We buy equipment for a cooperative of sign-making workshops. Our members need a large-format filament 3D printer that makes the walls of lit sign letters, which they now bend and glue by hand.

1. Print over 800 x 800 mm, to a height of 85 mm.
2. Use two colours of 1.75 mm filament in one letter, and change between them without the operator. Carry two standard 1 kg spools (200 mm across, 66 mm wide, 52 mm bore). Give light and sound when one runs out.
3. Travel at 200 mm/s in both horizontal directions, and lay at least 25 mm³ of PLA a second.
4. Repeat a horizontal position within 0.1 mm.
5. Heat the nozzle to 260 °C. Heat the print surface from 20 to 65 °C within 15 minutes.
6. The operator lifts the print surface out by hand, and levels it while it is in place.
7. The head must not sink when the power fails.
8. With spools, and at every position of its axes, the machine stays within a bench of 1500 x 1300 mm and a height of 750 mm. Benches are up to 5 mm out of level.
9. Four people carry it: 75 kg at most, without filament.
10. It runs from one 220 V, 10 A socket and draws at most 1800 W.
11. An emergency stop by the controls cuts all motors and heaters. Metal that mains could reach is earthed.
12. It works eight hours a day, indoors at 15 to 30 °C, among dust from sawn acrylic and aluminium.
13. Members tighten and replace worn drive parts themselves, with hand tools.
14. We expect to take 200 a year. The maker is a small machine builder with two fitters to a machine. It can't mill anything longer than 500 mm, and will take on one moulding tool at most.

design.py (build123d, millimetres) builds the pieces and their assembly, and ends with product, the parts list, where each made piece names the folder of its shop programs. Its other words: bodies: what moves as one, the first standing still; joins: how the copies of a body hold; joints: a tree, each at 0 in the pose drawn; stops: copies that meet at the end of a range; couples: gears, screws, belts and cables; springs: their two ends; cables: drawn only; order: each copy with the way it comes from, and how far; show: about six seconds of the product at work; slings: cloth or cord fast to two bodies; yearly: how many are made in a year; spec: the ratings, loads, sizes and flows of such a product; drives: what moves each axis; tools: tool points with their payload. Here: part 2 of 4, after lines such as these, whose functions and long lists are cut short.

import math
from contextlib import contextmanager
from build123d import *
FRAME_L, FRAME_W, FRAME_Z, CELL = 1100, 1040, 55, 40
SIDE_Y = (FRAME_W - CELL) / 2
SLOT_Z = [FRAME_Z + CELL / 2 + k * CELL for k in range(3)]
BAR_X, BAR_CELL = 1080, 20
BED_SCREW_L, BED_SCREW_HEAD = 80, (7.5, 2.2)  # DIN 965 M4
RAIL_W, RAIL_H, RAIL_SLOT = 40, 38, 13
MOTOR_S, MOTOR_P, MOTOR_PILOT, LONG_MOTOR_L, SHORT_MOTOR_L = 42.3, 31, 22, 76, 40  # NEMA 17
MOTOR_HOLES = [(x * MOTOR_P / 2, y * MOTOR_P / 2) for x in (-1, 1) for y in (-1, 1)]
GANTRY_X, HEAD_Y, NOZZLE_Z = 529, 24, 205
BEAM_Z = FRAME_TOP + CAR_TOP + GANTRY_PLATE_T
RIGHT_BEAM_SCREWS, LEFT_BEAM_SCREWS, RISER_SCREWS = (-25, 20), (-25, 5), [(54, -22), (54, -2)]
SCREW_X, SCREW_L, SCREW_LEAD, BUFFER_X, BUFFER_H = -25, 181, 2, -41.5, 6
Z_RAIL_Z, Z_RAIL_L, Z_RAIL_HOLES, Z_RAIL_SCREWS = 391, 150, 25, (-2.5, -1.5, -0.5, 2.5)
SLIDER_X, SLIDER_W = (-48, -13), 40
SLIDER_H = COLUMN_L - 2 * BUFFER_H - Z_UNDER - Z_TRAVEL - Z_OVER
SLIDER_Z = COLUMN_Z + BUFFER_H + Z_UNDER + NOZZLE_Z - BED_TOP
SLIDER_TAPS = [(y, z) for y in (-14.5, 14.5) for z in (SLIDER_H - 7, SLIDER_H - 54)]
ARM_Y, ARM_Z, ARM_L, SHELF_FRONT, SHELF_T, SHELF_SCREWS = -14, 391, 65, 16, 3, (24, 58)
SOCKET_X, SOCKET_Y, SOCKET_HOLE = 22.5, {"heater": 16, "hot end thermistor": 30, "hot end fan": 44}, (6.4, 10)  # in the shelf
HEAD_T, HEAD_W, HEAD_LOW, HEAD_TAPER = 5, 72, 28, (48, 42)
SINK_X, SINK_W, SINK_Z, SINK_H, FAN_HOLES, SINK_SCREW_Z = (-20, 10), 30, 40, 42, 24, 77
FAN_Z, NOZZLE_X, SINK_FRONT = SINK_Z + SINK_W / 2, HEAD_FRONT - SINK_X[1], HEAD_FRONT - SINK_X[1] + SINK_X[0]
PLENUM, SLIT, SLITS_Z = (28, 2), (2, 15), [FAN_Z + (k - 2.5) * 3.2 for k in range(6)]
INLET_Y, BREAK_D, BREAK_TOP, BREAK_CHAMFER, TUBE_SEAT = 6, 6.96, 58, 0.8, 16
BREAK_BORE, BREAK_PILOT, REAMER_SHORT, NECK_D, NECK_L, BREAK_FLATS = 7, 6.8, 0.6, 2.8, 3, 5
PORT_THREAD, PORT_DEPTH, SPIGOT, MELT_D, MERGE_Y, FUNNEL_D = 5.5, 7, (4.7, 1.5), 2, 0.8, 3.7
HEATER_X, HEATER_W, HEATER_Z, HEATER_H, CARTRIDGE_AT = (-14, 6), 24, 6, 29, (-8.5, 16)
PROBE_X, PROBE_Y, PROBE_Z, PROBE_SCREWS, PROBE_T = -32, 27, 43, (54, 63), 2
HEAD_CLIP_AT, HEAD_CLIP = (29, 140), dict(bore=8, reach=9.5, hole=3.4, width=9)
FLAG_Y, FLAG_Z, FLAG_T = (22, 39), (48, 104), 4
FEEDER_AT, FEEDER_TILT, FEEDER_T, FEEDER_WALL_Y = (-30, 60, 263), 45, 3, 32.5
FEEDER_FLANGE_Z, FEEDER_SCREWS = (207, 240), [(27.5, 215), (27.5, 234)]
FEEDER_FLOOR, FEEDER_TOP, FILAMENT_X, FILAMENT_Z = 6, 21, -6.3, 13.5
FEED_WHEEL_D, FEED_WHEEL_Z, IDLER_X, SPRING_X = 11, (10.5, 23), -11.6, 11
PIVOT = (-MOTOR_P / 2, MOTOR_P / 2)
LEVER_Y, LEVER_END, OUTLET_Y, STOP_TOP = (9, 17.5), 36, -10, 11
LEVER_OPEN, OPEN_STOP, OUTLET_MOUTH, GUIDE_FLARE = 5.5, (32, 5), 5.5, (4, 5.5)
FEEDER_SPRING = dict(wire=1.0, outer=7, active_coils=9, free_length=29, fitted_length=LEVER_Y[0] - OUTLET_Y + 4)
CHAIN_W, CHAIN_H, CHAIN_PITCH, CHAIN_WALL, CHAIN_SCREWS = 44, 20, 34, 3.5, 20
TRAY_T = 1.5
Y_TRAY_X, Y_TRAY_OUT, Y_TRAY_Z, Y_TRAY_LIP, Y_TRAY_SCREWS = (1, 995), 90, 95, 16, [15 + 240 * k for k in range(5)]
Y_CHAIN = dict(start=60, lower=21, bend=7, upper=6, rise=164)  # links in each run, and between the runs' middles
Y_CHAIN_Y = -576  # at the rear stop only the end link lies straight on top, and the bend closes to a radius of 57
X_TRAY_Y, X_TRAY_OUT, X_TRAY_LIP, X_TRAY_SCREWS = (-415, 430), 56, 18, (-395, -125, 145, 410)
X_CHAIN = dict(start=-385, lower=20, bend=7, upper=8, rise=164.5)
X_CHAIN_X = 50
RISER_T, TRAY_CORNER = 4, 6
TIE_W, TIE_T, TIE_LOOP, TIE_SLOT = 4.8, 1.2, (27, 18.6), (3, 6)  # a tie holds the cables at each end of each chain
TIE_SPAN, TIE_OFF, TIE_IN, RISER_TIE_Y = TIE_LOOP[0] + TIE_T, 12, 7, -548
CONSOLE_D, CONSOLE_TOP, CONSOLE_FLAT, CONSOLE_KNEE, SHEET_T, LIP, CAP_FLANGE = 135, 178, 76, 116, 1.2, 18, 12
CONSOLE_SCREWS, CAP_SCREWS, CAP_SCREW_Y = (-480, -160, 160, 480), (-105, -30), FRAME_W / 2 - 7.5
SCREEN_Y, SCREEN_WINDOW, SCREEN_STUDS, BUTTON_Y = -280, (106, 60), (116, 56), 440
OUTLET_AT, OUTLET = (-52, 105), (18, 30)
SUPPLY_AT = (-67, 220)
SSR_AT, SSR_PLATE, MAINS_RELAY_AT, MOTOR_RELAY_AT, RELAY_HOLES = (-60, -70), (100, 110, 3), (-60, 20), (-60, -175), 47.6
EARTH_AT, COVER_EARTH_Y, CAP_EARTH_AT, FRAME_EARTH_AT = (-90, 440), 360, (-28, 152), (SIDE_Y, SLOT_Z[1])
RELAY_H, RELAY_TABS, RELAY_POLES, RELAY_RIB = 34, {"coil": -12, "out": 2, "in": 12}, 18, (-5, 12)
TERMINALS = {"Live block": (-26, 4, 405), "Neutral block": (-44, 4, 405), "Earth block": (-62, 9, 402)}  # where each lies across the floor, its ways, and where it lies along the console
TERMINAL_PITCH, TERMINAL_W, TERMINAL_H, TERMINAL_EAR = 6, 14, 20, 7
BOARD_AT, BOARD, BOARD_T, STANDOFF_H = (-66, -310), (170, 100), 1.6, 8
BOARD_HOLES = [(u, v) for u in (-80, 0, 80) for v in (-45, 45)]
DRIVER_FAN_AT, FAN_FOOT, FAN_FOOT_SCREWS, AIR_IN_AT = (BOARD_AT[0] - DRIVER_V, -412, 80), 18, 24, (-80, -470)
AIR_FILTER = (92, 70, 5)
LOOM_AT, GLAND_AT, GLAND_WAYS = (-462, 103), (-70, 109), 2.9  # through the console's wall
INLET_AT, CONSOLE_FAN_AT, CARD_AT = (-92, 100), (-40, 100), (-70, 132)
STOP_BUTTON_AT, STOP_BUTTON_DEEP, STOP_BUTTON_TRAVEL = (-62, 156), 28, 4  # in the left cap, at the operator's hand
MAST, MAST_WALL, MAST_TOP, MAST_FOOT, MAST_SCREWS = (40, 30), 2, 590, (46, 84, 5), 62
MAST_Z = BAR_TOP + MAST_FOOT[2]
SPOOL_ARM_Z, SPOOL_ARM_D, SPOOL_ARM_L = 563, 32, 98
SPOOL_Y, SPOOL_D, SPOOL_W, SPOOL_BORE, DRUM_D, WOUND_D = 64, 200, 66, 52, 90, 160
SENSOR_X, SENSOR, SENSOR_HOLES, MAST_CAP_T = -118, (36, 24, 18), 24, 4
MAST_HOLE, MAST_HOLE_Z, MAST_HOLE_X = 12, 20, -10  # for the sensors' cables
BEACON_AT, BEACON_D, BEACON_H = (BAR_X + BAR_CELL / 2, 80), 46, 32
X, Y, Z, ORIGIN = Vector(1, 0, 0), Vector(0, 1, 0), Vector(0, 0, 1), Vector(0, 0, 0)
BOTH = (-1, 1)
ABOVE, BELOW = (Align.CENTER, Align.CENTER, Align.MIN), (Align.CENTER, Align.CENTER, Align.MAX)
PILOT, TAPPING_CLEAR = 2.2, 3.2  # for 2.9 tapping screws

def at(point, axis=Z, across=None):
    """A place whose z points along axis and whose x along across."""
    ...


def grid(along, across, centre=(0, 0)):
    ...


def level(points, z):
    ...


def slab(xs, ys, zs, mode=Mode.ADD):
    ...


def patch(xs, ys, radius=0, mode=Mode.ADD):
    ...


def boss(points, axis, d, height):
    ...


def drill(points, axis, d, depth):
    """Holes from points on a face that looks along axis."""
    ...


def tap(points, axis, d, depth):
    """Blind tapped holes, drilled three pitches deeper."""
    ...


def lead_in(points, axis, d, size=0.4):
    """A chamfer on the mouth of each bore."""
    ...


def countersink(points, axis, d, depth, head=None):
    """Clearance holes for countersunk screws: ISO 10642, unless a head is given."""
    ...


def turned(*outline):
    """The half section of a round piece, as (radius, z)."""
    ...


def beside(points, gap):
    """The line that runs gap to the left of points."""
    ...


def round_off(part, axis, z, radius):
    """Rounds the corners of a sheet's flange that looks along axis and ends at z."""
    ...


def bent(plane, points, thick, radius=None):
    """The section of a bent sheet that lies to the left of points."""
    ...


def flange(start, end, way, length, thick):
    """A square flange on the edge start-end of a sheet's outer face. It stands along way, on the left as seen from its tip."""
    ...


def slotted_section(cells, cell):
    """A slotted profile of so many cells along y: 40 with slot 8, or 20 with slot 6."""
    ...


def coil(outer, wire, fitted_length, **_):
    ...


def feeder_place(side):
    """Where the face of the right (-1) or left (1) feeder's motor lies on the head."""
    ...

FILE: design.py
def make_z_buffer():
    with BuildPart() as buffer:
        revolve(turned((0, -6), (2, -6), (2, 0), (4, 0), (4, BUFFER_H - 0.5), (3.5, BUFFER_H), (0, BUFFER_H)), Axis.Z)
    return buffer.part


def rail_waist(play):
    with BuildSketch(Plane.YZ) as section:
        side = [(6 + play, 0), (6 + play, 4), (5 + play, 5), (5 + play, 6), (6 + play, 7), (6 + play, 8 + play)]
        Polygon(*side, *[(-y, z) for y, z in side[::-1]], align=None)
    return section.sketch


def make_z_rail():
    holes = [((k - 2.5) * Z_RAIL_HOLES, 0, 8) for k in range(6)]
    with BuildPart() as rail:
        extrude(rail_waist(0), amount=Z_RAIL_L / 2, both=True)
        drill(holes, Z, 3.5, 8)
        drill(holes, Z, 6, 4.5)
    return rail.part


def make_z_rail_block():
    with BuildPart() as block:
        slab((-16.2, 16.2), (-13.5, 13.5), (3, 13))
        slab((-22.7, 22.7), (-13, 13), (3, 12.5))
        extrude(rail_waist(0.03), amount=23, both=True, mode=Mode.SUBTRACT)
        drill(level(grid(20, 20), 13), Z, 3, 4)
    return block.part


def make_z_slider():
    front, rear = SLIDER_X
    to_block = [(front, y, z) for y, z in grid(20, 20, (0, SLIDER_H / 2))]
    with BuildPart() as slider:
        slab(SLIDER_X, (-SLIDER_W / 2, SLIDER_W / 2), (0, SLIDER_H))
        drill([(SCREW_X, 0, 0)], -Z, 10.4, SLIDER_H)
        lead_in([(SCREW_X, 0, 0)], -Z, 10.4)
        tap([(SCREW_X, s * 8, 0) for s in BOTH], -Z, 3, 8)
        drill(to_block, -X, 3.4, rear - front)
        drill(to_block, -X, 6.2, rear - front - 7)
        tap([(front, y, z) for y, z in SLIDER_TAPS], -X, 4, 9)
    return slider.part


def make_chain_arm():
    with BuildPart() as arm:
        extrude(Plane.YZ * slotted_section(1, BAR_CELL), amount=ARM_L, dir=X)
        drill([ORIGIN], -X, 5, 13)
    return arm.part


# ---------------------------------------------------------------- head

SINK_HOLES = grid(FAN_HOLES, FAN_HOLES, (0, FAN_Z)) + [(s * FAN_HOLES / 2, SINK_SCREW_Z) for s in BOTH]


def make_head_plate():
    """Flat on z = 0, with x across the head and y up from the nozzle's tip; the front is on top."""
    half, slider = HEAD_W / 2, SLIDER_Z - NOZZLE_Z
    side = [(HEAD_TAPER[1] / 2, HEAD_LOW), (half, HEAD_TAPER[0]), (half, slider + SLIDER_H)]
    with BuildPart() as plate:
        with BuildSketch() as outline:
            Polygon(*side, *[(-x, y) for x, y in side[::-1]], align=None)
            fillet(outline.vertices(), 4)
        extrude(amount=HEAD_T)
        countersink([(y, slider + z, HEAD_T) for y, z in SLIDER_TAPS], Z, 4, HEAD_T)
        tapped = SINK_HOLES + [(PROBE_Y, z) for z in PROBE_SCREWS] + [(s * HEAD_CLIP_AT[0], HEAD_CLIP_AT[1]) for s in BOTH]
        clear = [(s * y, z) for y, z in FEEDER_SCREWS for s in BOTH] + [(-PROBE_Y, z) for z in PROBE_SCREWS]
        drill(level(tapped, HEAD_T), Z, 3, HEAD_T)
        drill(level(clear, HEAD_T), Z, 3.4, HEAD_T)
    return plate.part


def make_z_flag():
    with BuildPart() as flag:  # x from the head plate's back; steel, for the home switch to sense
        with BuildSketch(Plane.YZ):
            patch(FLAG_Y, FLAG_Z, 2)
        extrude(amount=FLAG_T)
        drill([(FLAG_T, PROBE_Y, z) for z in PROBE_SCREWS], X, 3, FLAG_T)
    return flag.part


def make_heat_sink():
    (front, rear), across, top, inlets = SINK_X, (-SINK_W / 2, SINK_W / 2), SINK_Z + SINK_H, [(0, s * INLET_Y) for s in BOTH]
    with BuildPart() as sink:  # the fan blows through the plenum into the slits, and out at both sides
        slab(SINK_X, across, (SINK_Z, top))
        drill([(front, 0, FAN_Z)], -X, *PLENUM)
        for z in SLITS_Z:
            slab((front, front + SLIT[1]), across, (z - SLIT[0] / 2, z + SLIT[0] / 2), Mode.SUBTRACT)
        for s in BOTH:
            drill([(0, s * SINK_W / 2, FAN_Z - 3)], Y * s, 3, SINK_W / 2 - INLET_Y)
        drill(level(inlets, SINK_Z), -Z, BREAK_PILOT, BREAK_TOP - SINK_Z)
        drill(level(inlets, SINK_Z), -Z, BREAK_BORE, BREAK_TOP - SINK_Z - REAMER_SHORT)
        lead_in(level(inlets, SINK_Z), -Z, BREAK_BORE)
        drill(level(inlets, top), Z, 4.2, SINK_H)
        tap(level(inlets, top), Z, 6, 6)
        drill([(rear, y, z) for y, z in SINK_HOLES], X, 3.3, rear - front)
    return sink.part


def melt_ways():
    """The two arms of the Y, each from the nozzle's seat to a heat break's."""
    return [(Vector(0, s * MERGE_Y, HEATER_Z + PORT_DEPTH), Vector(0, s * (INLET_Y - MERGE_Y), HEATER_H - 2 * PORT_DEPTH)) for s in BOTH]


def make_heater_block():
    top, half, (x, z) = HEATER_Z + HEATER_H, HEATER_W / 2, CARTRIDGE_AT
    with BuildPart() as block:
        slab(HEATER_X, (-half, half), (HEATER_Z, top))
        for ports, way in (([(0, 0, HEATER_Z)], -Z), ([(0, s * INLET_Y, top) for s in BOTH], Z)):
            drill(ports, way, 6, PORT_THREAD)
            drill(ports, way, 5, PORT_DEPTH)  # the spigots seal on this floor
        for start, run in melt_ways():  # 34 mm of heated way from each inlet, with no dead end: about 32 mm3 of PLA a second
            drill([start - run.normalized()], -run, MELT_D, run.length + 2)
        drill([(x, half, z)], Y, 6, HEATER_W)
        lead_in([(x, -half, z)], -Y, 6)
        drill([(x, 0, HEATER_Z)], -Z, 3, z - HEATER_Z)
        tap([(x, half, top - 4)], Y, 3, 5)
    return block.part


def make_heat_break():
    low, r, neck, spigot, seat = HEATER_Z + HEATER_H, BREAK_D / 2, NECK_D / 2, SPIGOT[0] / 2, BREAK_TOP - TUBE_SEAT
    tip, collar = low - PORT_DEPTH, SINK_Z - NECK_L
    with BuildPart() as tube:  # the shank goes into its reamed bore with heat sink paste
        revolve(turned((MELT_D / 2, tip), (spigot, tip), (spigot, tip + SPIGOT[1]), (3, tip + SPIGOT[1] + 3 - spigot), (3, collar), (neck, collar), (neck, SINK_Z), (r, SINK_Z),
                       (r, BREAK_TOP - BREAK_CHAMFER), (r - BREAK_CHAMFER, BREAK_TOP), (2.05, BREAK_TOP), (2.05, seat), (MELT_D / 2, seat)), Axis.Z)
        for s in BOTH:
            slab((s * BREAK_FLATS / 2, s * r), (-r, r), (low, collar), Mode.SUBTRACT)
    return tube.part


def make_nozzle():
    seat, spigot, bore = HEATER_Z + PORT_DEPTH, SPIGOT[0] / 2, MELT_D / 2
    funnel = (FUNNEL_D / 2 - bore) / math.tan(math.radians(30))
    with BuildPart() as nozzle:  # 0.8 mm, M6 x 1; the two melts join in its funnel
        revolve(turned((0.4, 0), (0.9, 0), (2.5, 2.5), (4.7, 2.5), (4.7, 5.5), (2.3, 5.5), (2.3, 7), (3, 7), (3, seat - SPIGOT[1] - 3 + spigot), (spigot, seat - SPIGOT[1]), (spigot, seat),
                       (FUNNEL_D / 2, seat), (bore, seat - funnel), (bore, 1.8), (0.4, 1.44)), Axis.Z)
        with BuildSketch():
            RegularPolygon(4, 6, major_radius=False)
        extrude(amount=seat, mode=Mode.INTERSECT)
    return nozzle.part


def make_cartridge_heater():
    with BuildPart() as heater:
        Cylinder(2.99, 20, align=BELOW)
    return heater.part


def make_thermistor():
    with BuildPart() as stud:
        with BuildSketch():
            RegularPolygon(2.5, 6, major_radius=False)
        extrude(amount=4)
        boss([ORIGIN], -Z, 3, 4)
    return stud.part


def fan(side, holes):
    with BuildPart() as frame:
        with BuildSketch():
            RectangleRounded(side, side, 3)
            Circle(side / 2 - 1, mode=Mode.SUBTRACT)
            Circle(side / 4)
            with PolarLocations(side * 0.36, 7):
                Rectangle(side * 0.32, side * 0.09, rotation=25)
        extrude(amount=10)
        drill(level(grid(holes, holes), 10), Z, 3.2, 10)
    return frame.part


def make_hot_end_fan():
    return fan(SINK_W, FAN_HOLES)


def make_push_fitting():
    with BuildPart() as fitting:
        with BuildSketch():
            RegularPolygon(5, 6, major_radius=False)
        extrude(amount=4)
        revolve(turned((0, -5), (3, -5), (3, 0), (4.9, 0), (4.9, 9), (3.2, 9), (3.2, 10.5), (4.4, 10.5), (4.4, 11.7), (0, 11.7)), Axis.Z)
        drill([(0, 0, 11.7)], Z, 4.1, 16.7)
    return fitting.part


def make_probe_bracket():
    with BuildPart() as bracket:  # x from the head plate's front
        extrude(bent(Plane.XZ, [(PROBE_X - 14, PROBE_Z), (0, PROBE_Z), (0, PROBE_SCREWS[1] + 6)], PROBE_T), amount=7, both=True)
        drill([(PROBE_X + s * 9, 0, PROBE_Z) for s in BOTH], -Z, 3.4, PROBE_T)
        with BuildSketch(Plane.YZ):
            with Locations(*[(0, z) for z in PROBE_SCREWS]):
                SlotCenterToCenter(2, 3.4, rotation=90)
        extrude(amount=-PROBE_T, mode=Mode.SUBTRACT)
    return bracket.part


def make_probe():
    with BuildPart() as probe:
        with BuildSketch():
            SlotOverall(26, 11.5)
        extrude(amount=-4.5)
        revolve(turned((0, -40), (0.8, -40), (0.8, -36), (3, -36), (6, -31), (6, -11), (4.5, -9), (4.5, -4.5), (0, -4.5)), Axis.Z)
        drill([(s * 9, 0, 0) for s in BOTH], Z, 3, 4.5)
    return probe.part


def make_cable_clip(bore, reach, hole, width):
    with BuildPart() as clip:  # the screw stands at the origin, and the cables run along y
        with BuildSketch(Plane.XZ):
            patch((-width / 2, reach), (0, 2))
            with Locations((reach, bore / 2 + 1)):
                Circle(bore / 2 + 1)
                Circle(bore / 2, mode=Mode.SUBTRACT)
        extrude(amount=width / 2, both=True)
        drill([(0, 0, 2)], Z, hole, 2)
    return clip.part


# ---------------------------------------------------------------- feeders

def feeder_bracket(mirrored):
    """In the head's coordinates: a tilted face for the motor, a wall beside the column, and a flange behind the head plate."""
    t, half, (low, high), face = FEEDER_T, MOTOR_S / 2, FEEDER_FLANGE_Z, Plane(feeder_place(-1))
    wall, edge, y = FEEDER_WALL_Y - FEEDER_AT[1], SLIDER_X[0] + 2 * t, -FEEDER_WALL_Y - t
    section = bent(Plane.XZ, [(half, t), (wall, t), (wall, -4 * t)], t)
    root = [face.from_local_coords((wall + t, along, z)) for along, z in ((-half, -t), (-half, -4 * t), (half, -4 * t))]
    with BuildPart() as bracket:
        extrude(face * section, amount=half, both=True)
        extrude(Face(Wire.make_polygon([*root, (edge + 12, y, low), (edge, y, low), (edge, y, high)])), amount=t, dir=Y)
        flange((edge, y, high), (edge, y, low), Y, 14, t)
        drill([face.from_local_coords((0, 0, t))], face.z_dir, MOTOR_PILOT + 0.4, t)
        drill([face.from_local_coords(p) for p in level(MOTOR_HOLES, t)], face.z_dir, 3.4, t)
        drill([(SLIDER_X[0], -across, z) for across, z in FEEDER_SCREWS], -X, 3, t)
        if mirrored:
            mirror(about=Plane.XZ, mode=Mode.REPLACE)
    return bracket.part


def feeder_body(mirrored):
    half = MOTOR_S / 2
    with BuildPart() as body:
        with BuildSketch(Plane.XY.offset(FEEDER_T)):
            RectangleRounded(MOTOR_S, MOTOR_S, 2)
        extrude(amount=FEEDER_FLOOR - FEEDER_T)
        for xs, ys, top in (((-11.5, half), (-half, OUTLET_Y), FEEDER_TOP), ((half - 5.5, half), (LEVER_Y[1], half), STOP_TOP)):  # outlet, and the lever's stop
            with BuildSketch(Plane.XY.offset(FEEDER_FLOOR)):
                RectangleRounded(MOTOR_S, MOTOR_S, 2)
                patch(xs, ys, mode=Mode.INTERSECT)
            extrude(amount=top - FEEDER_FLOOR)
        with BuildSketch(Plane.XY.offset(FEEDER_FLOOR)):  # the pressed lever lands on this post, clear of the wheel
            with Locations(Location(PIVOT, -LEVER_OPEN)):
                patch((OPEN_STOP[0], MOTOR_S), (LEVER_Y[0] - PIVOT[1], LEVER_Y[0] - PIVOT[1] - OPEN_STOP[1]))
            RectangleRounded(MOTOR_S, MOTOR_S, 2, mode=Mode.INTERSECT)
        extrude(amount=STOP_TOP - FEEDER_FLOOR)
        drill([(0, 0, FEEDER_TOP)], Z, 13, FEEDER_TOP)
        drill(level(MOTOR_HOLES[:3], FEEDER_TOP), Z, 3.4, FEEDER_TOP)
        drill([(FILAMENT_X, -half, FILAMENT_Z)], -Y, 2.2, half + OUTLET_Y)
        with Locations(at((FILAMENT_X, OUTLET_Y, FILAMENT_Z), Y)):  # a 60 degree funnel catches the filament's tip
            Cone(0, OUTLET_MOUTH / 2, OUTLET_MOUTH / 2 / math.tan(math.radians(30)), align=BELOW, mode=Mode.SUBTRACT)
        drill([(FILAMENT_X, -half, FILAMENT_Z)], -Y, 6, 5.5)
        drill([(FILAMENT_X, -half, FILAMENT_Z)], -Y, 5, 7.2)
        drill([(SPRING_X, OUTLET_Y, FILAMENT_Z)], Y, 7.4, 2)
        if mirrored:
            mirror(about=Plane.YZ, mode=Mode.REPLACE)
    return body.part


def feeder_lever(mirrored):
    low, high = FEEDER_FLOOR + 0.2, FEEDER_TOP - 0.2
    with BuildSketch(Plane.XY.offset(low)) as arm:
        patch((PIVOT[0], LEVER_END), LEVER_Y, 2)
        with Locations(PIVOT):
            Circle(6.5)
        fillet([v for v in arm.vertices() if v.Y > LEVER_Y[1] - 0.1 and v.X < 0], 3.5)
    with BuildPart() as lever:
        with BuildSketch(Plane.XY.offset(low)) as foot:
            add(Plane.XY.offset(low).to_local_coords(arm.sketch))
            SlotArc(Edge.make_line(PIVOT, (IDLER_X, 0)), 9)
            fillet([v for v in foot.vertices() if 8 < v.Y < 12 and v.X < -5], 3.5)
        extrude(amount=FILAMENT_Z - 2.5 - low)
        extrude(arm.sketch, amount=high - low)
        boss([(IDLER_X, 0, low)], Z, 5, FILAMENT_Z - 2 - low)
        drill([(IDLER_X, 0, low)], -Z, 3, FILAMENT_Z)
        drill([(*PIVOT, high)], Z, 4.6, high)
        lead_in([(*PIVOT, high)], Z, 4.6)
        drill([(FILAMENT_X, LEVER_Y[0], FILAMENT_Z)], -Y, 2.6, 12)
        drill([(FILAMENT_X, LEVER_Y[0], FILAMENT_Z)], -Y, *GUIDE_FLARE)  # the tilted lever doesn't steer the filament aside
        drill([(SPRING_X, LEVER_Y[0], FILAMENT_Z)], -Y, 7.4, 2)
        if mirrored:
            mirror(about=Plane.YZ, mode=Mode.REPLACE)
    return lever.part


def make_right_feeder_bracket():
    return feeder_bracket(False)


def make_left_feeder_bracket():
    return feeder_bracket(True)


def make_right_feeder_body():
    return feeder_body(False)


def make_left_feeder_body():
    return feeder_body(True)


def make_right_feeder_lever():
    return feeder_lever(False)


def make_left_feeder_lever():
    return feeder_lever(True)


def make_feed_wheel():
    (low, high), r = FEED_WHEEL_Z, FEED_WHEEL_D / 2
    with BuildPart() as wheel:  # knurled where the filament runs
        revolve(turned((2.5, low), (r - 0.3, low), (r, low + 0.3), (r, high), (2.5, high)), Axis.Z)
        drill([(r, 0, high - 3.5)], X, 3, r)
    return wheel.part


def make_feeder_spring():
    return coil(**FEEDER_SPRING)


# ---------------------------------------------------------------- cable chains

def chain_joints(start, lower, bend, upper, rise):
    """The chain's pins as (along, up): out along the tray, up round the bend, and back. The bend's middle link stands upright."""
    low, high = 0, math.pi / 2
    for _ in range(40):
        turn = (low + high) / 2
        angles = [min(k * turn, math.pi / 2) for k in range(1, bend // 2 + 1)]
        low, high = (turn, high) if CHAIN_PITCH * (1 + 2 * sum(map(math.sin, angles))) < rise else (low, turn)
    joints = [Vector(start, CHAIN_H / 2)]
    for angle in [0] * lower + angles + [math.pi / 2] + [math.pi - a for a in angles[::-1]] + [math.pi] * upper:
        joints.append(joints[-1] + Vector(math.cos(angle), math.sin(angle)) * CHAIN_PITCH)
    return joints


def chain_screws(joints):
    """How far along the screws of the fixed and the moving end lie."""
    return joints[0].X + CHAIN_PITCH / 2, joints[-1].X + CHAIN_PITCH / 2


def tie_slots(point, along, depth):
    """Two slots down from a face, for a tie round cables that run along."""
    with Locations(at(point, Z, along)), GridLocations(0, TIE_SPAN, 1, 2):
        Box(TIE_SLOT[1], TIE_SLOT[0], depth, align=BELOW, mode=Mode.SUBTRACT)


def make_cable_tie():
    wide, high = TIE_LOOP
    with BuildPart() as tie:  # the cables run along x, and the plate's underside lies on z = 0
        with BuildSketch(Plane.YZ):
            patch((-wide / 2 - TIE_T, wide / 2 + TIE_T), (-TIE_T, high + TIE_T), 0.8 + TIE_T)
            patch((-wide / 2, wide / 2), (0, high), 0.8, Mode.SUBTRACT)
        extrude(amount=TIE_W / 2, both=True)
        slab((-4, 4), (wide / 2, wide / 2 + 5.6), (high - 9, high - 1))
    return tie.part


def cable_chain(links):
    """Lids outside, rungs inside, and an end bracket at each end; it lies along x, on z = 0."""
    joints, half = chain_joints(**links), CHAIN_H / 2
    last = len(joints) - 2
    cheeks = [*joints[:-1], joints[last] - X * 6]
    outer, inner, lid, rung = (beside(cheeks, gap) for gap in (-half, half, 2.5 - half, half - 2.5))

    def seamed(edge, depth):
        points = [edge[0]]
        for k in range(1, len(edge) - 1):
            points += [edge[k] + (edge[k - 1] - edge[k]).normalized() * 0.7, edge[k] + (joints[k] - edge[k]).normalized() * depth, edge[k] + (edge[k + 1] - edge[k]).normalized() * 0.7]
        return points + [edge[-1]]

    def between(line, k, share):
        return line[k] + (line[k + 1] - line[k]) * share

    side = Face(Wire.make_polygon(seamed(outer, 1.2) + seamed(inner, 8)[::-1]), [Wire.make_circle(2.5, Plane(between(joints, k, 0.3))) for k in range(last)])
    lids = Face(Wire.make_polygon(seamed(outer, 1.2)[:-3] + lid[-2::-1]))
    spans = [(k, 0.3, 0.72) for k in range(1, last)]
    rungs = [Face(Wire.make_polygon([between(inner, k, a), between(rung, k, a), between(rung, k, b), between(inner, k, b)])) for k, a, b in spans]
    with BuildPart() as chain:
        extrude([Plane.XZ.offset(y) * side for y in (-CHAIN_W / 2 + CHAIN_WALL, CHAIN_W / 2)], amount=CHAIN_WALL, dir=Y)
        extrude([Plane.XZ.offset(CHAIN_W / 2 - CHAIN_WALL) * f for f in (lids, *rungs)], amount=CHAIN_W - 2 * CHAIN_WALL, dir=Y)
        slab((joints[-1].X, joints[last].X - 3), (-CHAIN_W / 2, CHAIN_W / 2), (links["rise"], links["rise"] + 2.5))
        for x, z in zip(chain_screws(joints), (0, links["rise"])):
            drill([(x, s * CHAIN_SCREWS / 2, z + 2.5) for s in BOTH], Z, 4.5, 2.5)
        tie_slots((joints[-1].X + TIE_IN, 0, links["rise"] + 2.5), X, 2.5)
    return chain.part


def make_y_chain():
    return cable_chain(Y_CHAIN)


def make_x_chain():
    return cable_chain(X_CHAIN)


Y_CHAIN_ENDS, X_CHAIN_ENDS = chain_screws(chain_joints(**Y_CHAIN)), chain_screws(chain_joints(**X_CHAIN))
Y_CHAIN_Z, X_CHAIN_Z = Y_TRAY_Z + TRAY_T, BEAM_Z + TRAY_T
Y_TRAY_TIE, X_TRAY_TIE = (Y_CHAIN["start"] - TIE_OFF, Y_CHAIN_Y), (X_CHAIN_X, X_CHAIN["start"] - TIE_OFF)
SHELF_TIE = X_CHAIN_X, chain_joints(**X_CHAIN)[-1].X + TIE_IN - HEAD_Y


def make_y_tray():
    wall = -FRAME_W / 2
    section = [(wall - Y_TRAY_OUT, Y_TRAY_Z + Y_TRAY_LIP), (wall - Y_TRAY_OUT, Y_TRAY_Z), (wall, Y_TRAY_Z), (wall, SLOT_Z[1] + 10)]
    with BuildPart() as tray:
        extrude(bent(Plane.YZ.offset(Y_TRAY_X[0]), section, TRAY_T), amount=Y_TRAY_X[1] - Y_TRAY_X[0], dir=X)
        for _, z in section[::3]:
            round_off(tray, Axis.Y, z, TRAY_CORNER)
        drill([(x, wall, SLOT_Z[1]) for x in Y_TRAY_SCREWS], Y, 5.5, TRAY_T)
        drill([(Y_CHAIN_ENDS[0], Y_CHAIN_Y + s * CHAIN_SCREWS / 2, Y_CHAIN_Z) for s in BOTH], Z, 5.4, TRAY_T)
        tie_slots((*Y_TRAY_TIE, Y_CHAIN_Z), X, TRAY_T)
    return tray.part


def make_x_tray():
    wall = RAIL_W / 2
    section = [(wall, RAIL_SLOT + 7), (wall, 0), (wall + X_TRAY_OUT, 0), (wall + X_TRAY_OUT, X_TRAY_LIP)]
    with BuildPart() as tray:  # x from the beam's centre, z from its underside
        extrude(bent(Plane.XZ.offset(-X_TRAY_Y[0]), section, TRAY_T), amount=X_TRAY_Y[1] - X_TRAY_Y[0], dir=Y)
        for _, z in section[::3]:
            round_off(tray, Axis.X, z, TRAY_CORNER)
        drill([(wall, y, RAIL_SLOT) for y in X_TRAY_SCREWS], -X, 5.5, TRAY_T)
        drill([(wall + X_TRAY_OUT, y, RAIL_SLOT - 1) for y in X_TRAY_SCREWS], X, 6, TRAY_T)  # for the key
        drill([(X_CHAIN_X + s * CHAIN_SCREWS / 2, X_CHAIN_ENDS[0], TRAY_T) for s in BOTH], Z, 5.4, TRAY_T)
        tie_slots((*X_TRAY_TIE, TRAY_T), Y, TRAY_T)
    return tray.part


def make_chain_riser():
    top, chain = Y_CHAIN_Z + Y_CHAIN["rise"] - BEAM_Z, Y_CHAIN_Y + SIDE_Y
    out, end = chain - CHAIN_W / 2, Y_CHAIN_ENDS[1] - GANTRY_X
    with BuildPart() as riser:  # from the middle of the right gantry plate's top
        extrude(bent(Plane.YZ.offset(46), [(out, top - RISER_T), (-36, top - RISER_T), (-36, 0), (6, 0)], RISER_T), amount=16, dir=X)
        with BuildSketch(Plane.XY.offset(top)):
            patch((46, end + CHAIN_PITCH / 2), (out, out + CHAIN_W))
            patch((X_CHAIN_X - (TIE_SPAN - TIE_SLOT[0]) / 2, 46), (out, RISER_TIE_Y + SIDE_Y + TIE_SLOT[1] / 2))  # the tie goes round this
        extrude(amount=-RISER_T)
        drill(level(RISER_SCREWS, RISER_T), Z, 4.5, RISER_T)
        drill([(end, chain + s * CHAIN_SCREWS / 2, top) for s in BOTH], Z, 4, RISER_T)
    return riser.part


def make_chain_shelf():
    end = X_CHAIN_ENDS[1] - HEAD_Y
    with BuildPart() as shelf:
        with BuildSketch():
            patch((SHELF_FRONT, X_CHAIN_X + CHAIN_W / 2 + 2), (ARM_Y - BAR_CELL / 2, 53), 3)
            with Locations(*[(SOCKET_X, y) for y in SOCKET_Y.values()]):
                Rectangle(*SOCKET_HOLE, mode=Mode.SUBTRACT)
        extrude(amount=SHELF_T)
        tie_slots((*SHELF_TIE, SHELF_T), Y, SHELF_T)
        drill([(x, ARM_Y, SHELF_T) for x in SHELF_SCREWS], Z, 5.5, SHELF_T)
        drill([(X_CHAIN_X + s * CHAIN_SCREWS / 2, end, SHELF_T) for s in BOTH], Z, 5.4, SHELF_T)
    return shelf.part


def make_head_socket():
    side = SOCKET_HOLE[1] / 2
    ear = [(3.6, -10), (4.6, -10), (side + 0.5, -SHELF_T), (side - 0.05, -SHELF_T), (side - 0.05, -1), (4.35, -1), (4.35, -9), (3.6, -9)]
    with BuildPart() as socket:  # its flange bears on z = 0, and two ears snap under the shelf
        slab((-3.1, 3.1), (-3.6, 3.6), (-10, 5))
        slab((-4.2, 4.2), (-6, 6), (0, 1.2))
        with BuildSketch(Plane.YZ):
            Polygon(*ear, align=None)
            mirror(about=Plane.YZ)
        extrude(amount=2, both=True)
    return socket.part


def make_head_plug():
    with BuildPart() as plug:
        slab((-2.8, 2.8), (-3.4, 3.4), (-19, -10))
        slab((-1.5, 1.5), (3.4, 4.6), (-17, -11))  # its latch
    return plug.part


# ---------------------------------------------------------------- bought electrics

SUPPLY_L = 215  # length
SUPPLY_W = 115  # width
SUPPLY_H = 30  # height
SUPPLY_HOLES = [[-75.0, -25.0], [-75.0, 25.0], [75.0, -25.0], [75.0, 25.0]]  # threaded holes in the base, x and y
SUPPLY_THREAD = 4  # their thread
SUPPLY_SCREW_IN = 4  # how deep a screw may enter the base
SUPPLY_ENDS = 9  # screw terminals
SUPPLY_PITCH = 9.5  # terminals, centre to centre
SUPPLY_STEP = 17  # length of the terminals' end
SUPPLY_VENTS = [14, 12]  # ventilation holes along and across
SUPPLY_VENT_X = 26.5  # middle of the ventilation holes
SUPPLY_FAN = [60]  # fan diameter; none if it cools by itself


def make_supply_supply():
    edge = SUPPLY_L / 2 - SUPPLY_STEP  # the cover ends here, the terminals begin
    side = -SUPPLY_W / 2 + 3 + SUPPLY_ENDS * SUPPLY_PITCH / 2  # middle of the terminals
    low = Align.CENTER, Align.CENTER, Align.MIN
    with BuildPart() as supply:
        with Locations((-SUPPLY_STEP / 2, 0, 0)):
            Box(SUPPLY_L - SUPPLY_STEP, SUPPLY_W, SUPPLY_H, align=low)
        Box(SUPPLY_L, SUPPLY_W, 1.5, align=low)
        with Locations((edge + SUPPLY_STEP / 2 - 1, side, 0)):
            Box(SUPPLY_STEP - 2, SUPPLY_ENDS * SUPPLY_PITCH + 1.5, SUPPLY_H - 13, align=low)
        with Locations(*[(edge + SUPPLY_STEP / 2 - 1, side + (k - SUPPLY_ENDS / 2) * SUPPLY_PITCH, 0) for k in range(SUPPLY_ENDS + 1)]):
            Box(SUPPLY_STEP - 2, 1.5, SUPPLY_H - 5, align=low)
        with Locations(*[(edge + SUPPLY_STEP / 2, side + (k + 0.5 - SUPPLY_ENDS / 2) * SUPPLY_PITCH, SUPPLY_H - 13) for k in range(SUPPLY_ENDS)]):
            Cylinder(SUPPLY_PITCH * 0.35, 2.5, align=low)  # terminal screws
        with Locations(*[(edge + SUPPLY_STEP / 2, side + (k + 0.5 - SUPPLY_ENDS / 2) * SUPPLY_PITCH, SUPPLY_H - 10.5) for k in range(SUPPLY_ENDS)]):
            Box(SUPPLY_PITCH * 0.6, 1, 1.6, mode=Mode.SUBTRACT)
        with Locations(Location((edge, SUPPLY_W / 2 - 5, SUPPLY_H / 2), (0, 90, 0))):
            Cylinder(2.5, 4, align=low)  # trims the output voltage
        with Locations((SUPPLY_VENT_X, 0, SUPPLY_H)):
            with GridLocations(8, 8, *SUPPLY_VENTS):
                Cylinder(2.5, 2, mode=Mode.SUBTRACT)
        for fan in SUPPLY_FAN:
            with BuildSketch(Plane.XY.offset(SUPPLY_H)):
                with Locations((-SUPPLY_L / 2 + fan / 2 + 8, 0)):
                    for r in (1, 0.78, 0.56):
                        Circle(r * fan / 2)
                        Circle(r * fan / 2 - 4, mode=Mode.SUBTRACT)
                    Rectangle(fan, 3, mode=Mode.SUBTRACT)
                    Rectangle(3, fan, mode=Mode.SUBTRACT)
            extrude(amount=-1, mode=Mode.SUBTRACT)
        with Locations(*[(x, y, 0) for x, y in SUPPLY_HOLES]):
            Cylinder(SUPPLY_THREAD / 2, SUPPLY_SCREW_IN, align=low, mode=Mode.SUBTRACT)
    return supply.part


def make_supply_terminal_cover():
    edge = SUPPLY_L / 2 - SUPPLY_STEP
    with BuildPart() as cover:
        with Locations((edge + 0.3, -SUPPLY_W / 2 + 3 + SUPPLY_ENDS * SUPPLY_PITCH / 2, SUPPLY_H - 0.5)):
            Box(SUPPLY_STEP - 0.3, SUPPLY_ENDS * SUPPLY_PITCH + 1.5, 1.2, align=(Align.MIN, Align.CENTER, Align.MAX))
        with Locations((SUPPLY_L / 2, -SUPPLY_W / 2 + 3 + SUPPLY_ENDS * SUPPLY_PITCH / 2, SUPPLY_H - 0.5)):
            Box(1.2, SUPPLY_ENDS * SUPPLY_PITCH + 1.5, 7, align=(Align.MAX, Align.CENTER, Align.MAX))
    return cover.part


SSR_L = 60  # length
SSR_W = 45  # width
SSR_H = 23  # height
SSR_BASE = 3  # metal base's thickness
SSR_PITCH = 47.6  # between the two mounting holes
SSR_HOLE = 4.5  # mounting hole, and slot at the other end
SSR_TY = 12.7  # terminals, from the middle line
SSR_M1 = 4  # mains terminal screws, M
SSR_M2 = 3  # control terminal screws, M

def make_ssr_base():
    with BuildPart() as base:
        with Locations((0, 0, SSR_BASE / 2)):
            Box(SSR_L, SSR_W, SSR_BASE)
        fillet(base.edges().filter_by(Axis.Z), 2)
        with Locations((-SSR_PITCH / 2, 0, SSR_BASE), (SSR_PITCH / 2, 0, SSR_BASE)):
            Hole(SSR_HOLE / 2)
        with Locations((SSR_PITCH / 2 + 10, 0, SSR_BASE / 2)):
            Box(20, SSR_HOLE, SSR_BASE, mode=Mode.SUBTRACT)
    return base.part


def make_ssr_body():
    tall = SSR_H - SSR_BASE
    seat = SSR_BASE + 0.55 * tall  # the terminals' level
    with BuildPart() as body:
        with Locations((0, 0, SSR_BASE + tall / 2)):
            Box(SSR_L - 1, SSR_W - 1, tall)
        fillet(body.edges().filter_by(Axis.Z), 2)
        fillet(body.faces().sort_by(Axis.Z)[-1].edges(), 0.8)
        for end in (-1, 1):
            with Locations((end * SSR_PITCH / 2, 0, SSR_BASE + tall / 2)):  # room for the mounting screw's head
                Cylinder(SSR_HOLE + 0.5, tall, mode=Mode.SUBTRACT)
            with Locations((end * (SSR_PITCH / 2 + 10), 0, SSR_BASE + tall / 2)):
                Box(20, 2 * SSR_HOLE + 1, tall, mode=Mode.SUBTRACT)
            with Locations(*[(end * (SSR_PITCH / 2 + 3), side * SSR_TY, seat + 10) for side in (-1, 1)]):
                Box(17, 11, 20, mode=Mode.SUBTRACT)
        with Locations((8, 0, SSR_H)):
            Cylinder(1.5, 2, mode=Mode.SUBTRACT)
    return body.part


def make_ssr_terminals():
    seat = SSR_BASE + 0.55 * (SSR_H - SSR_BASE)
    with BuildPart() as terminals:
        for end, size in ((-1, SSR_M1), (1, SSR_M2)):
            for side in (-1, 1):
                with Locations((end * (SSR_PITCH / 2 + 0.5), side * SSR_TY, seat + 0.5)):
                    Box(10, 9, 1)
                with Locations((end * (SSR_PITCH / 2 + 0.5), side * SSR_TY, seat + 1 + 0.35 * size)):
                    Cylinder(size, 0.7 * size)
                with Locations((end * (SSR_PITCH / 2 + 0.5), side * SSR_TY, seat + 1 + 0.7 * size)):
                    Box(0.3 * size, 1.3 * size, 0.6 * size, mode=Mode.SUBTRACT)
                    Box(1.3 * size, 0.3 * size, 0.6 * size, mode=Mode.SUBTRACT)
    return terminals.part


def make_ssr_lamp():
    with BuildPart() as lamp:
        with Locations((8, 0, SSR_H - 0.5)):
            Cylinder(1.5, 1)
    return lamp.part


LUG_M4, LUG_M8 = (4.3, 8, 18), (8.4, 14, 27)  # hole, palm's width and length overall
LUG_T = 1.6  # palm thickness
LUG_TUBE = 4.2  # tube diameter
LUG_INNER = 2.6  # tube bore
LUG_BARREL = 7  # tube length for the crimp


def make_earth_tag(hole, palm, length):
    end = length - palm / 2
    with BuildPart() as lug:
        with BuildSketch():
            Circle(palm / 2)
            with Locations((palm / 4, 0)):
                Rectangle(palm / 2 + 0.2, palm)
            Circle(hole / 2, mode=Mode.SUBTRACT)
        extrude(amount=LUG_T)
        with BuildSketch(Plane.YZ.offset(palm / 2)):  # the flat palm opens into the tube
            with Locations((0, LUG_T / 2)):
                RectangleRounded(palm, LUG_T, 0.2 * LUG_T)
        with BuildSketch(Plane.YZ.offset(end - LUG_BARREL)):
            with Locations((0, LUG_TUBE / 2)):
                RectangleRounded(LUG_TUBE, LUG_TUBE, LUG_TUBE / 2 - 0.02)
        loft()
        with BuildSketch(Plane.YZ.offset(end - LUG_BARREL)):
            with Locations((0, LUG_TUBE / 2)):
                Circle(LUG_TUBE / 2)
        extrude(amount=LUG_BARREL)
        with BuildSketch(Plane.YZ.offset(end)):
            with Locations((0, LUG_TUBE / 2)):
                Circle(LUG_INNER / 2)
        extrude(amount=-LUG_BARREL, mode=Mode.SUBTRACT)
        with Locations((end - LUG_BARREL + 1.3, 0, LUG_TUBE)):
            Cylinder(0.8, LUG_TUBE, mode=Mode.SUBTRACT)  # to see that the wire is home
    return lug.part


# ---------------------------------------------------------------- console

KNEE, BROW = Vector(-CONSOLE_D, 0, CONSOLE_KNEE), Vector(-CONSOLE_FLAT, 0, CONSOLE_TOP)
SLOPE = Plane(origin=(KNEE + BROW) / 2, x_dir=-Y, z_dir=(BROW - KNEE).cross(Y))
CONSOLE_FLOOR = FRAME_Z + SHEET_T
TOP_SCREWS = [(-LIP / 2 - 1, y, CONSOLE_TOP) for y in CONSOLE_SCREWS]
FRONT_SCREWS = [(-CONSOLE_D, y, FRAME_Z + LIP / 2 + 1) for y in CONSOLE_SCREWS]
RELAY_SCREWS = [(x, y + s * RELAY_HOLES / 2) for x, y in (SSR_AT, MAINS_RELAY_AT, MOTOR_RELAY_AT) for s in BOTH]
TERMINAL_SCREWS = [(x, y + s * (ways * TERMINAL_PITCH / 2 + TERMINAL_EAR)) for x, ways, y in TERMINALS.values() for s in BOTH]
FAN_SCREWS = [(DRIVER_FAN_AT[0] + s * FAN_FOOT_SCREWS / 2, DRIVER_FAN_AT[1] - FAN_FOOT + 6) for s in BOTH]
SUPPLY_SCREWS = [(SUPPLY_AT[0] - v, SUPPLY_AT[1] + u) for u, v in SUPPLY_HOLES]
BOARD_SCREWS = [(BOARD_AT[0] - v, BOARD_AT[1] + u) for u, v in BOARD_HOLES]


def on_slope(y, up=0, out=0):
    return SLOPE.from_local_coords((-y, up, out))


def make_console_base():
    front, top = SHEET_T - CONSOLE_D, CONSOLE_TOP - SHEET_T
    with BuildPart() as base:
        extrude(bent(Plane.XZ, [(front, FRAME_Z + LIP), (front, FRAME_Z), (0, FRAME_Z), (0, top), (-LIP, top)], SHEET_T), amount=FRAME_W / 2, both=True)
        drill(TOP_SCREWS, Z, PILOT, 2 * SHEET_T)
        drill(FRONT_SCREWS, -X, PILOT, 2 * SHEET_T)
        drill([(0, s * SIDE_Y, z) for s in BOTH for z in SLOT_Z[::2]] + [(0, *FRAME_EARTH_AT)], X, 9, SHEET_T)
        drill([(0, *LOOM_AT)], X, 16, SHEET_T)
        drill([(0, *GLAND_AT)], X, 16.4, SHEET_T)
        for points, d in (([(x, s * CAP_SCREW_Y) for x in CAP_SCREWS for s in BOTH] + FAN_SCREWS, TAPPING_CLEAR), (SUPPLY_SCREWS, 4.5),
                          (RELAY_SCREWS + TERMINAL_SCREWS, 5.4), ([EARTH_AT], 4), (BOARD_SCREWS, 4.2)):
            drill(level(points, CONSOLE_FLOOR), Z, d, SHEET_T)
        with BuildSketch(Plane.XY.offset(FRAME_Z)):  # the air comes in ahead of the drivers' fan, and leaves by the left cap's
            with Locations(AIR_IN_AT), GridLocations(0, 9, 1, 7):
                SlotOverall(80, 4)
        extrude(amount=SHEET_T, mode=Mode.SUBTRACT)
    return base.part


def make_console_cover():
    with BuildPart() as cover:
        extrude(bent(Plane.XZ, [(0, CONSOLE_TOP), (BROW.X, BROW.Z), (KNEE.X, KNEE.Z), (KNEE.X, FRAME_Z + 2)], SHEET_T), amount=FRAME_W / 2, both=True)
        drill(TOP_SCREWS, Z, TAPPING_CLEAR, SHEET_T)
        drill(FRONT_SCREWS, -X, TAPPING_CLEAR, SHEET_T)
        drill([on_slope(s * CAP_SCREW_Y) for s in BOTH], SLOPE.z_dir, TAPPING_CLEAR, SHEET_T)
        drill([on_slope(BUTTON_Y)], SLOPE.z_dir, 22.3, SHEET_T)
        drill([on_slope(COVER_EARTH_Y)], SLOPE.z_dir, 4, SHEET_T)
        drill([on_slope(*p) for p in grid(*SCREEN_STUDS, (SCREEN_Y, 0))], SLOPE.z_dir, 3, SHEET_T)
        with BuildSketch(SLOPE):
            with Locations((-SCREEN_Y, 0)):
                RectangleRounded(*SCREEN_WINDOW, 2)
        extrude(amount=-SHEET_T, mode=Mode.SUBTRACT)
    return cover.part


def console_cap(side):
    """A shallow pan inside the console's end, with flanges on floor and slope; its outer face is y = 0."""
    t, way = SHEET_T, Y * -side
    brow, knee = beside([(0, CONSOLE_TOP), (BROW.X, BROW.Z), (KNEE.X, KNEE.Z), (KNEE.X, FRAME_Z)], t + 0.2)[1:3]
    gap, floor = 2 * t + 0.2, CONSOLE_FLOOR + 0.2
    outline = [(-t - 0.2, floor + 1.5), (-t - 0.2, CONSOLE_TOP - gap - 1.5), (-gap - 1.5, CONSOLE_TOP - gap), (-LIP - 1, CONSOLE_TOP - gap), (-LIP - 1, brow.Y), brow, knee,
               (knee.X, FRAME_Z + LIP + 1), (gap - CONSOLE_D, FRAME_Z + LIP + 1), (gap - CONSOLE_D, floor + 1.5), (gap + 1.5 - CONSOLE_D, floor), (-gap - 0.3, floor)]
    edges = [(Vector(-10, 0, CONSOLE_FLOOR + 2 * t), Vector(10 - CONSOLE_D, 0, CONSOLE_FLOOR + 2 * t)), (on_slope(0, -30, -3 * t), on_slope(0, 30, -3 * t))]
    with BuildPart() as cap:
        extrude(Face(Wire.make_polygon([(x, 0, z) for x, z, *_ in map(tuple, outline)])), amount=t, dir=way)
        for start, end in edges:
            start, end = (start, end)[::side]
            along = (end - start).normalized()
            with Locations(at((start + end) / 2, way, along)):  # room for the bend, and a relief at each end
                Box((end - start).length + 2 * t, 3 * t, t, align=(Align.CENTER, Align.MIN, Align.MIN), mode=Mode.SUBTRACT)
                Box((end - start).length + 2 * t, 1, t, align=(Align.CENTER, Align.MAX, Align.MIN), mode=Mode.SUBTRACT)
            flange(start, end, way, CAP_FLANGE, t)
        inset = -side * (FRAME_W / 2 - CAP_SCREW_Y)
        drill([(x, inset, CONSOLE_FLOOR) for x in CAP_SCREWS], -Z, PILOT, t)
        drill([on_slope(inset, 0, -t)], SLOPE.z_dir, PILOT, t)
        with BuildSketch(Plane.XZ):
            with Locations(CAP_EARTH_AT):
                Circle(2)
            if side < 0:
                with Locations(OUTLET_AT):
                    SlotOverall(OUTLET[1], OUTLET[0], rotation=90)
            else:
                with Locations(INLET_AT):  # IEC C14 with two fuses
                    RectangleRounded(27.6, 31.4, 2)
                with Locations(STOP_BUTTON_AT):
                    Circle(8.1)
                with Locations(CARD_AT):
                    RectangleRounded(30, 14, 1)
                with Locations(CONSOLE_FAN_AT):
                    with GridLocations(0, 6, 1, 5):
                        SlotOverall(24, 3.5)
                    with GridLocations(32, 32, 2, 2):
                        Circle(1.7)
                for centre, span in ((INLET_AT, 36), (CARD_AT, 40)):
                    with Locations(centre), GridLocations(span, 0, 2, 1):
                        Circle(PILOT / 2)
        extrude(amount=t, dir=way, mode=Mode.SUBTRACT)
    return cap.part


def make_right_console_cap():
    return console_cap(-1)


def make_left_console_cap():
    return console_cap(1)


def grommet(width, height, wall=SHEET_T):
    with BuildPart() as ring:  # the sheet lies from z = 0 down
        for grow, z, thick, mode in ((5, 0, 2, Mode.ADD), (0, -wall, wall, Mode.ADD), (2, -wall - 2, 2, Mode.ADD), (-4, -wall - 2, wall + 4, Mode.SUBTRACT)):
            with BuildSketch(Plane.XY.offset(z)):
                SlotOverall(height + grow, width + grow, rotation=90) if height > width else Circle((width + grow) / 2)
            extrude(amount=thick, mode=mode)
    return ring.part


def make_oval_grommet():
    return grommet(*OUTLET)


def make_round_grommet():
    return grommet(16, 16)


def make_mast_grommet():
    return grommet(MAST_HOLE, MAST_HOLE, MAST_WALL)


def make_cap_grommet():
    return grommet(MAST_HOLE, MAST_HOLE, MAST_CAP_T)


def make_gland():
    with BuildPart() as gland:
        with BuildSketch():
            RegularPolygon(9.5, 6, major_radius=False)
        extrude(amount=3.5)
        revolve(turned((0, -8), (8, -8), (8, 0), (7.6, 0), (7.6, 5.5), (10.6, 5.5), (10.6, 19), (7.6, 25), (0, 25)), Axis.Z)
        with Locations((0, 0, 25)), PolarLocations(GLAND_WAYS, 3):  # its seal grips each lead singly
            Cylinder(1.55, 33, align=BELOW, mode=Mode.SUBTRACT)
    return gland.part


def make_relay_plate():
    with BuildPart() as plate:  # it spreads the solid state relay's 8 W over the floor
        with BuildSketch():
            RectangleRounded(*SSR_PLATE[:2], 4)
        extrude(amount=SSR_PLATE[2])
        drill([(0, s * RELAY_HOLES / 2, SSR_PLATE[2]) for s in BOTH], Z, 4.5, SSR_PLATE[2])
    return plate.part


def make_touch_screen():
    with BuildPart() as screen:  # its flange bears on z = 0
        slab((-63, 63), (-34, 34), (-3, 0))
        with BuildSketch():
            RectangleRounded(SCREEN_WINDOW[0] - 0.6, SCREEN_WINDOW[1] - 0.6, 2)
        extrude(amount=SHEET_T)
        slab((-48, 48), (-25, 25), (-11, -3))
        drill(level(grid(*SCREEN_STUDS), 0), Z, 3.4, 3)
    return screen.part


def make_power_button():
    with BuildPart() as button:
        revolve(turned((0, -30), (9, -30), (9, -14), (11, -14), (11, 0), (14.5, 0), (14.5, 9), (13.5, 10), (11.5, 10), (11.5, 6), (0, 6)), Axis.Z)
    return button.part


def make_button_lens():
    with BuildPart() as lens:
        revolve(turned((0, 6), (11.4, 6), (11.4, 9.5), (8, 10.5), (0, 11)), Axis.Z)
    return lens.part


def make_stop_relay():
    with BuildPart() as relay:
        slab((-17, 17), (-29, 29), (0, 3))
        slab((-17, 17), (-18, 18), (3, RELAY_H))
        drill([(0, s * RELAY_HOLES / 2, 3) for s in BOTH], Z, 4.5, 3)
        with Locations(*[(x, s * RELAY_POLES / 2, RELAY_H) for x in RELAY_TABS.values() for s in BOTH]):
            Box(0.8, 6.3, 8, align=ABOVE)
        with Locations((RELAY_RIB[0], 0, RELAY_H)):  # between coil and contacts: 13 through air, 37 over the plastic
            Box(1.5, 36, RELAY_RIB[1], align=ABOVE)
    return relay.part


def make_terminal_block(ways):
    half, ear = ways * TERMINAL_PITCH / 2, ways * TERMINAL_PITCH / 2 + TERMINAL_EAR
    with BuildPart() as block:  # its ways are joined inside, and each takes one lead from above
        slab((-TERMINAL_W / 2, TERMINAL_W / 2), (-half - 2, half + 2), (0, TERMINAL_H))
        slab((-TERMINAL_W / 2, TERMINAL_W / 2), (-ear - 5, ear + 5), (0, 3))
        drill([(0, s * ear, 3) for s in BOTH], Z, 4.5, 3)
        with Locations((0, 0, TERMINAL_H)), GridLocations(0, TERMINAL_PITCH, 1, ways):
            Cylinder(1.7, 10, align=BELOW, mode=Mode.SUBTRACT)
    return block.part


def make_stop_button():
    with BuildPart() as button:  # its collar bears on z = 0
        revolve(turned((0, -STOP_BUTTON_DEEP), (7.2, -STOP_BUTTON_DEEP), (7.2, -9.5), (8, -9.5), (8, 0), (10, 0), (10, 7), (9, 8), (6.6, 8), (6.6, -STOP_BUTTON_TRAVEL),
                       (0, -STOP_BUTTON_TRAVEL)), Axis.Z)
    return button.part


def make_stop_head():
    with BuildPart() as head:
        revolve(turned((0, 0), (6.5, 0), (6.5, 13), (15, 13), (15, 27), (0, 27)), Axis.Z)
        fillet(head.edges().filter_by(GeomType.CIRCLE).sort_by(Axis.Z)[-1], 7)
    return head.part


def panel_socket(body, flange_size, holes, mouth):
    with BuildPart() as socket:  # its flange bears on z = 0
        with BuildSketch():
            RectangleRounded(*flange_size, 4)
        extrude(amount=3)
        with BuildSketch():
            RectangleRounded(*body[:2], 2)
        extrude(amount=-body[2])
        with BuildSketch(Plane.XY.offset(3)):
            add(mouth)
        extrude(amount=-15, mode=Mode.SUBTRACT)
        drill([(s * holes / 2, 0, 3) for s in BOTH], Z, TAPPING_CLEAR, 3)
    return socket.part


def make_mains_inlet():
    with BuildSketch() as mouth:
        patch((-12, 12), (-3, 13))
        chamfer(mouth.vertices().group_by(Axis.Y)[-1], 4)
        with Locations((-7, 3), (7, 3), (0, 7)):
            Rectangle(2, 4, mode=Mode.SUBTRACT)
    return panel_socket((27, 31, 24), (44, 35), 36, mouth.sketch)


def make_card_socket():
    with BuildSketch() as mouth:
        patch((-12.2, 12.2), (2.5, 5))
        patch((-6.3, 6.3), (-5, 0.2))
    return panel_socket((29.4, 13.4, 26), (48, 18), 40, mouth.sketch)


def make_console_fan():
    return fan(40, 32)


def make_fan_bracket():
    high = DRIVER_FAN_AT[2] - CONSOLE_FLOOR
    with BuildPart() as bracket:  # it stands on z = 0, and the fan lies on y = 0
        extrude(bent(Plane.YZ, [(-FAN_FOOT, 0), (0, 0), (0, high + 20)], SHEET_T), amount=22, both=True)
        round_off(bracket, Axis.Y, high + 20, 2)
        drill([(0, 0, high)], Y, 36, SHEET_T)
        drill([(x, 0, z) for x, z in grid(32, 32, (0, high))], Y, 3.4, SHEET_T)
        drill([(x - DRIVER_FAN_AT[0], y - DRIVER_FAN_AT[1], 0) for x, y in FAN_SCREWS], -Z, PILOT, SHEET_T)
    return bracket.part


def make_air_filter():
    with BuildPart() as mat:  # it sticks under the console's floor by its rim, clear of the slots
        with BuildSketch():
            RectangleRounded(*AIR_FILTER[:2], 4)
        extrude(amount=-AIR_FILTER[2])
    return mat.part


def make_controller_board():
    with BuildPart() as board:
        with BuildSketch():
            Rectangle(*BOARD)
        extrude(amount=BOARD_T)
        drill(level(BOARD_HOLES, BOARD_T), Z, 3.2, BOARD_T)
    return board.part


def make_stepper_driver():
    with BuildPart() as driver:  # it stands on two rows of pins, with its fins along the fan's draught
        with GridLocations(0, 12.7, 1, 2):
            Box(20.3, 2.5, 2.5, align=ABOVE)
        slab((-10.15, 10.15), (-7.6, 7.6), (2.5, 4.1))
        slab((-4.5, 4.5), (-4.5, 4.5), (4.1, 17))
        with Locations((0, 0, 17)), GridLocations(0, 2, 1, 4):
            Box(9, 1.1, 10, align=BELOW, mode=Mode.SUBTRACT)
    return driver.part


# ---------------------------------------------------------------- mast

def make_mast():
    height = MAST_TOP - MAST_Z
    with BuildPart() as mast:
        with BuildSketch():
            RectangleRounded(*MAST, 3)
            RectangleRounded(MAST[0] - 2 * MAST_WALL, MAST[1] - 2 * MAST_WALL, 3 - MAST_WALL, mode=Mode.SUBTRACT)
        extrude(amount=height)
        drill([(0, MAST[1] / 2, SPOOL_ARM_Z - MAST_Z)], Y, 8.5, MAST[1])
        drill([(-MAST[0] / 2, 0, MAST_HOLE_Z)], -X, MAST_HOLE, MAST_WALL)
    return mast.part


def make_mast_foot():
    with BuildPart() as foot:
        with BuildSketch():
            RectangleRounded(*MAST_FOOT[:2], 4)
        extrude(amount=MAST_FOOT[2])
        drill(level(grid(BAR_CELL, MAST_SCREWS), MAST_FOOT[2]), Z, 5.5, MAST_FOOT[2])
    return foot.part


def make_mast_cap():
    reach = SPOOL_Y + SENSOR[1] / 2
    with BuildPart() as cap:
        with BuildSketch() as tee:
            patch((SENSOR_X, MAST[0] / 2 + 2), (-MAST[1] / 2 - 2, MAST[1] / 2 + 2))
            patch((SENSOR_X - SENSOR[0] / 2, SENSOR_X + SENSOR[0] / 2), (-reach, reach))
            fillet(tee.vertices(), 4)
        extrude(amount=MAST_CAP_T)
        drill([(SENSOR_X + x, y, MAST_CAP_T) for x, y in grid(SENSOR_HOLES, 2 * SPOOL_Y)], Z, 3.4, MAST_CAP_T)
        drill([(MAST_HOLE_X, 0, MAST_CAP_T)], Z, MAST_HOLE, MAST_CAP_T)
    return cap.part


def make_spool_arm():
    r = SPOOL_ARM_D / 2
    with BuildPart() as arm:
        revolve(turned((0, 0), (r - 0.5, 0), (r, 0.5), (r, SPOOL_ARM_L - 8), (r + 3, SPOOL_ARM_L - 5), (r + 3, SPOOL_ARM_L - 1), (r + 2, SPOOL_ARM_L), (0, SPOOL_ARM_L)), Axis.Z)
        drill([(0, 0, SPOOL_ARM_L)], Z, 22, 50)
        tap([ORIGIN], -Z, 8, 22)
    return arm.part


def make_spool():
    half = SPOOL_W / 2
    with BuildPart() as spool:
        side = [(SPOOL_BORE / 2, half), (SPOOL_D / 2, half), (SPOOL_D / 2, half - 3), (DRUM_D / 2, half - 3)]
        revolve(turned(*[(r, -z) for r, z in side], *side[::-1]), Axis.Z)
        revolve(turned(*[(r, z * (half - 3)) for r, z in ((SPOOL_BORE / 2 + 2, -1), (DRUM_D / 2 - 2, -1), (DRUM_D / 2 - 2, 2), (SPOOL_BORE / 2 + 2, 2))]), Axis.Z, mode=Mode.SUBTRACT)
        with PolarLocations(SPOOL_D / 2 - 8, 8):
            Cylinder(1.5, SPOOL_W, mode=Mode.SUBTRACT)
    return spool.part


def make_filament():
    with BuildPart() as wound:
        Cylinder(WOUND_D / 2, SPOOL_W - 6)
        Cylinder(DRUM_D / 2, SPOOL_W, mode=Mode.SUBTRACT)
    return wound.part


def make_filament_sensor():
    length, width, height = SENSOR
    with BuildPart() as sensor:
        with BuildSketch():
            RectangleRounded(length, width, 4)
        extrude(amount=height)
        drill([(length / 2, 0, height - 6)], X, 2.6, length)
        drill([(s * SENSOR_HOLES / 2, 0, 0) for s in BOTH], -Z, 3, 7)
    return sensor.part


def make_beacon():
    r = BEACON_D / 2
    with BuildPart() as base:
        revolve(turned((0, -5), (2.5, -5), (2.5, 0), (r - 1, 0), (r, 1), (r, BEACON_H), (0, BEACON_H)), Axis.Z)
    return base.part


def make_beacon_dome():
    with BuildPart() as dome:
        Cylinder(BEACON_D / 2 - 2, 26, align=ABOVE)
        fillet(dome.edges().sort_by(Axis.Z)[-1], BEACON_D / 2 - 4)
    return dome.part


# ---------------------------------------------------------------- standard parts

SCREW_HEADS = {  # diameter, height, key
    "ISO4762": {3: (5.5, 3, 2.5), 4: (7, 4, 3), 5: (8.5, 5, 4), 8: (13, 8, 6)},
    "ISO7380": {3: (5.7, 1.65, 2), 4: (7.6, 2.2, 2.5), 5: (9.5, 2.75, 3), 8: (14, 4.4, 5)},
    "ISO10642": {4: (8.96, 2.48, 2.5), 5: (11.2, 3.1, 3)},
    "ISO4026": {3: (3, 0, 1.5), 4: (4, 0, 2)},
}


def make_screw(standard, d, length):
    head, high, key = SCREW_HEADS[standard][d]
    r, h, tip = d / 2, head / 2, min(0.12 * d, 0.6)
    top = {
        "ISO4762": [(r, 0), (h, 0), (h, 0.9 * high), (0.9 * h, high), (0, high)],
        "ISO7380": [(r, 0), (h, 0), (h, 0.15 * high), (0.9 * h, 0.4 * high), (0.7 * h, 0.78 * high), (0.42 * h, high), (0, high)],
        "ISO10642": [(r, -high), (h, 0), (0, 0)],
        "ISO4026": [(r, 0), (0, 0)],
    }[standard]
    with BuildPart() as screw:
        revolve(turned((0, -length), (r - tip, -length), (r, tip - length), *top), Axis.Z)
        with BuildSketch(Plane.XY.offset(top[-1][1])):
            RegularPolygon(key / 2, 6, major_radius=False)
        extrude(amount=-0.55 * (high or min(length, d)), mode=Mode.SUBTRACT)
    return screw.part


def make_tapping_screw(length):
    with BuildPart() as screw:
        revolve(turned((0, -length), (0.3, -length), (1.45, 2.3 - length), (1.45, 0), (2.75, 0), (2.75, 1.4), (1.8, 2.4), (0, 2.4)), Axis.Z)
        for size in ((3, 0.7), (0.7, 3)):
            with Locations((0, 0, 2.4)):
                Box(*size, 1.3, align=BELOW, mode=Mode.SUBTRACT)
    return screw.part


def make_bed_screw():
    head, high = BED_SCREW_HEAD
    with BuildPart() as screw:
        revolve(turned((0, -BED_SCREW_L), (1.6, -BED_SCREW_L), (2, 0.4 - BED_SCREW_L), (2, -high), (head / 2, head / 2 - 2 - high), (head / 2, 0), (0, 0)), Axis.Z)
        for size in ((4, 0.9), (0.9, 4)):
            Box(*size, 1.8, align=BELOW, mode=Mode.SUBTRACT)
    return screw.part


def make_nut(d, flats, height):
    with BuildPart() as nut:
        with BuildSketch():
            RegularPolygon(flats / 2, 6, major_radius=False)
            Circle(d / 2, mode=Mode.SUBTRACT)
        extrude(amount=height)
    return nut.part
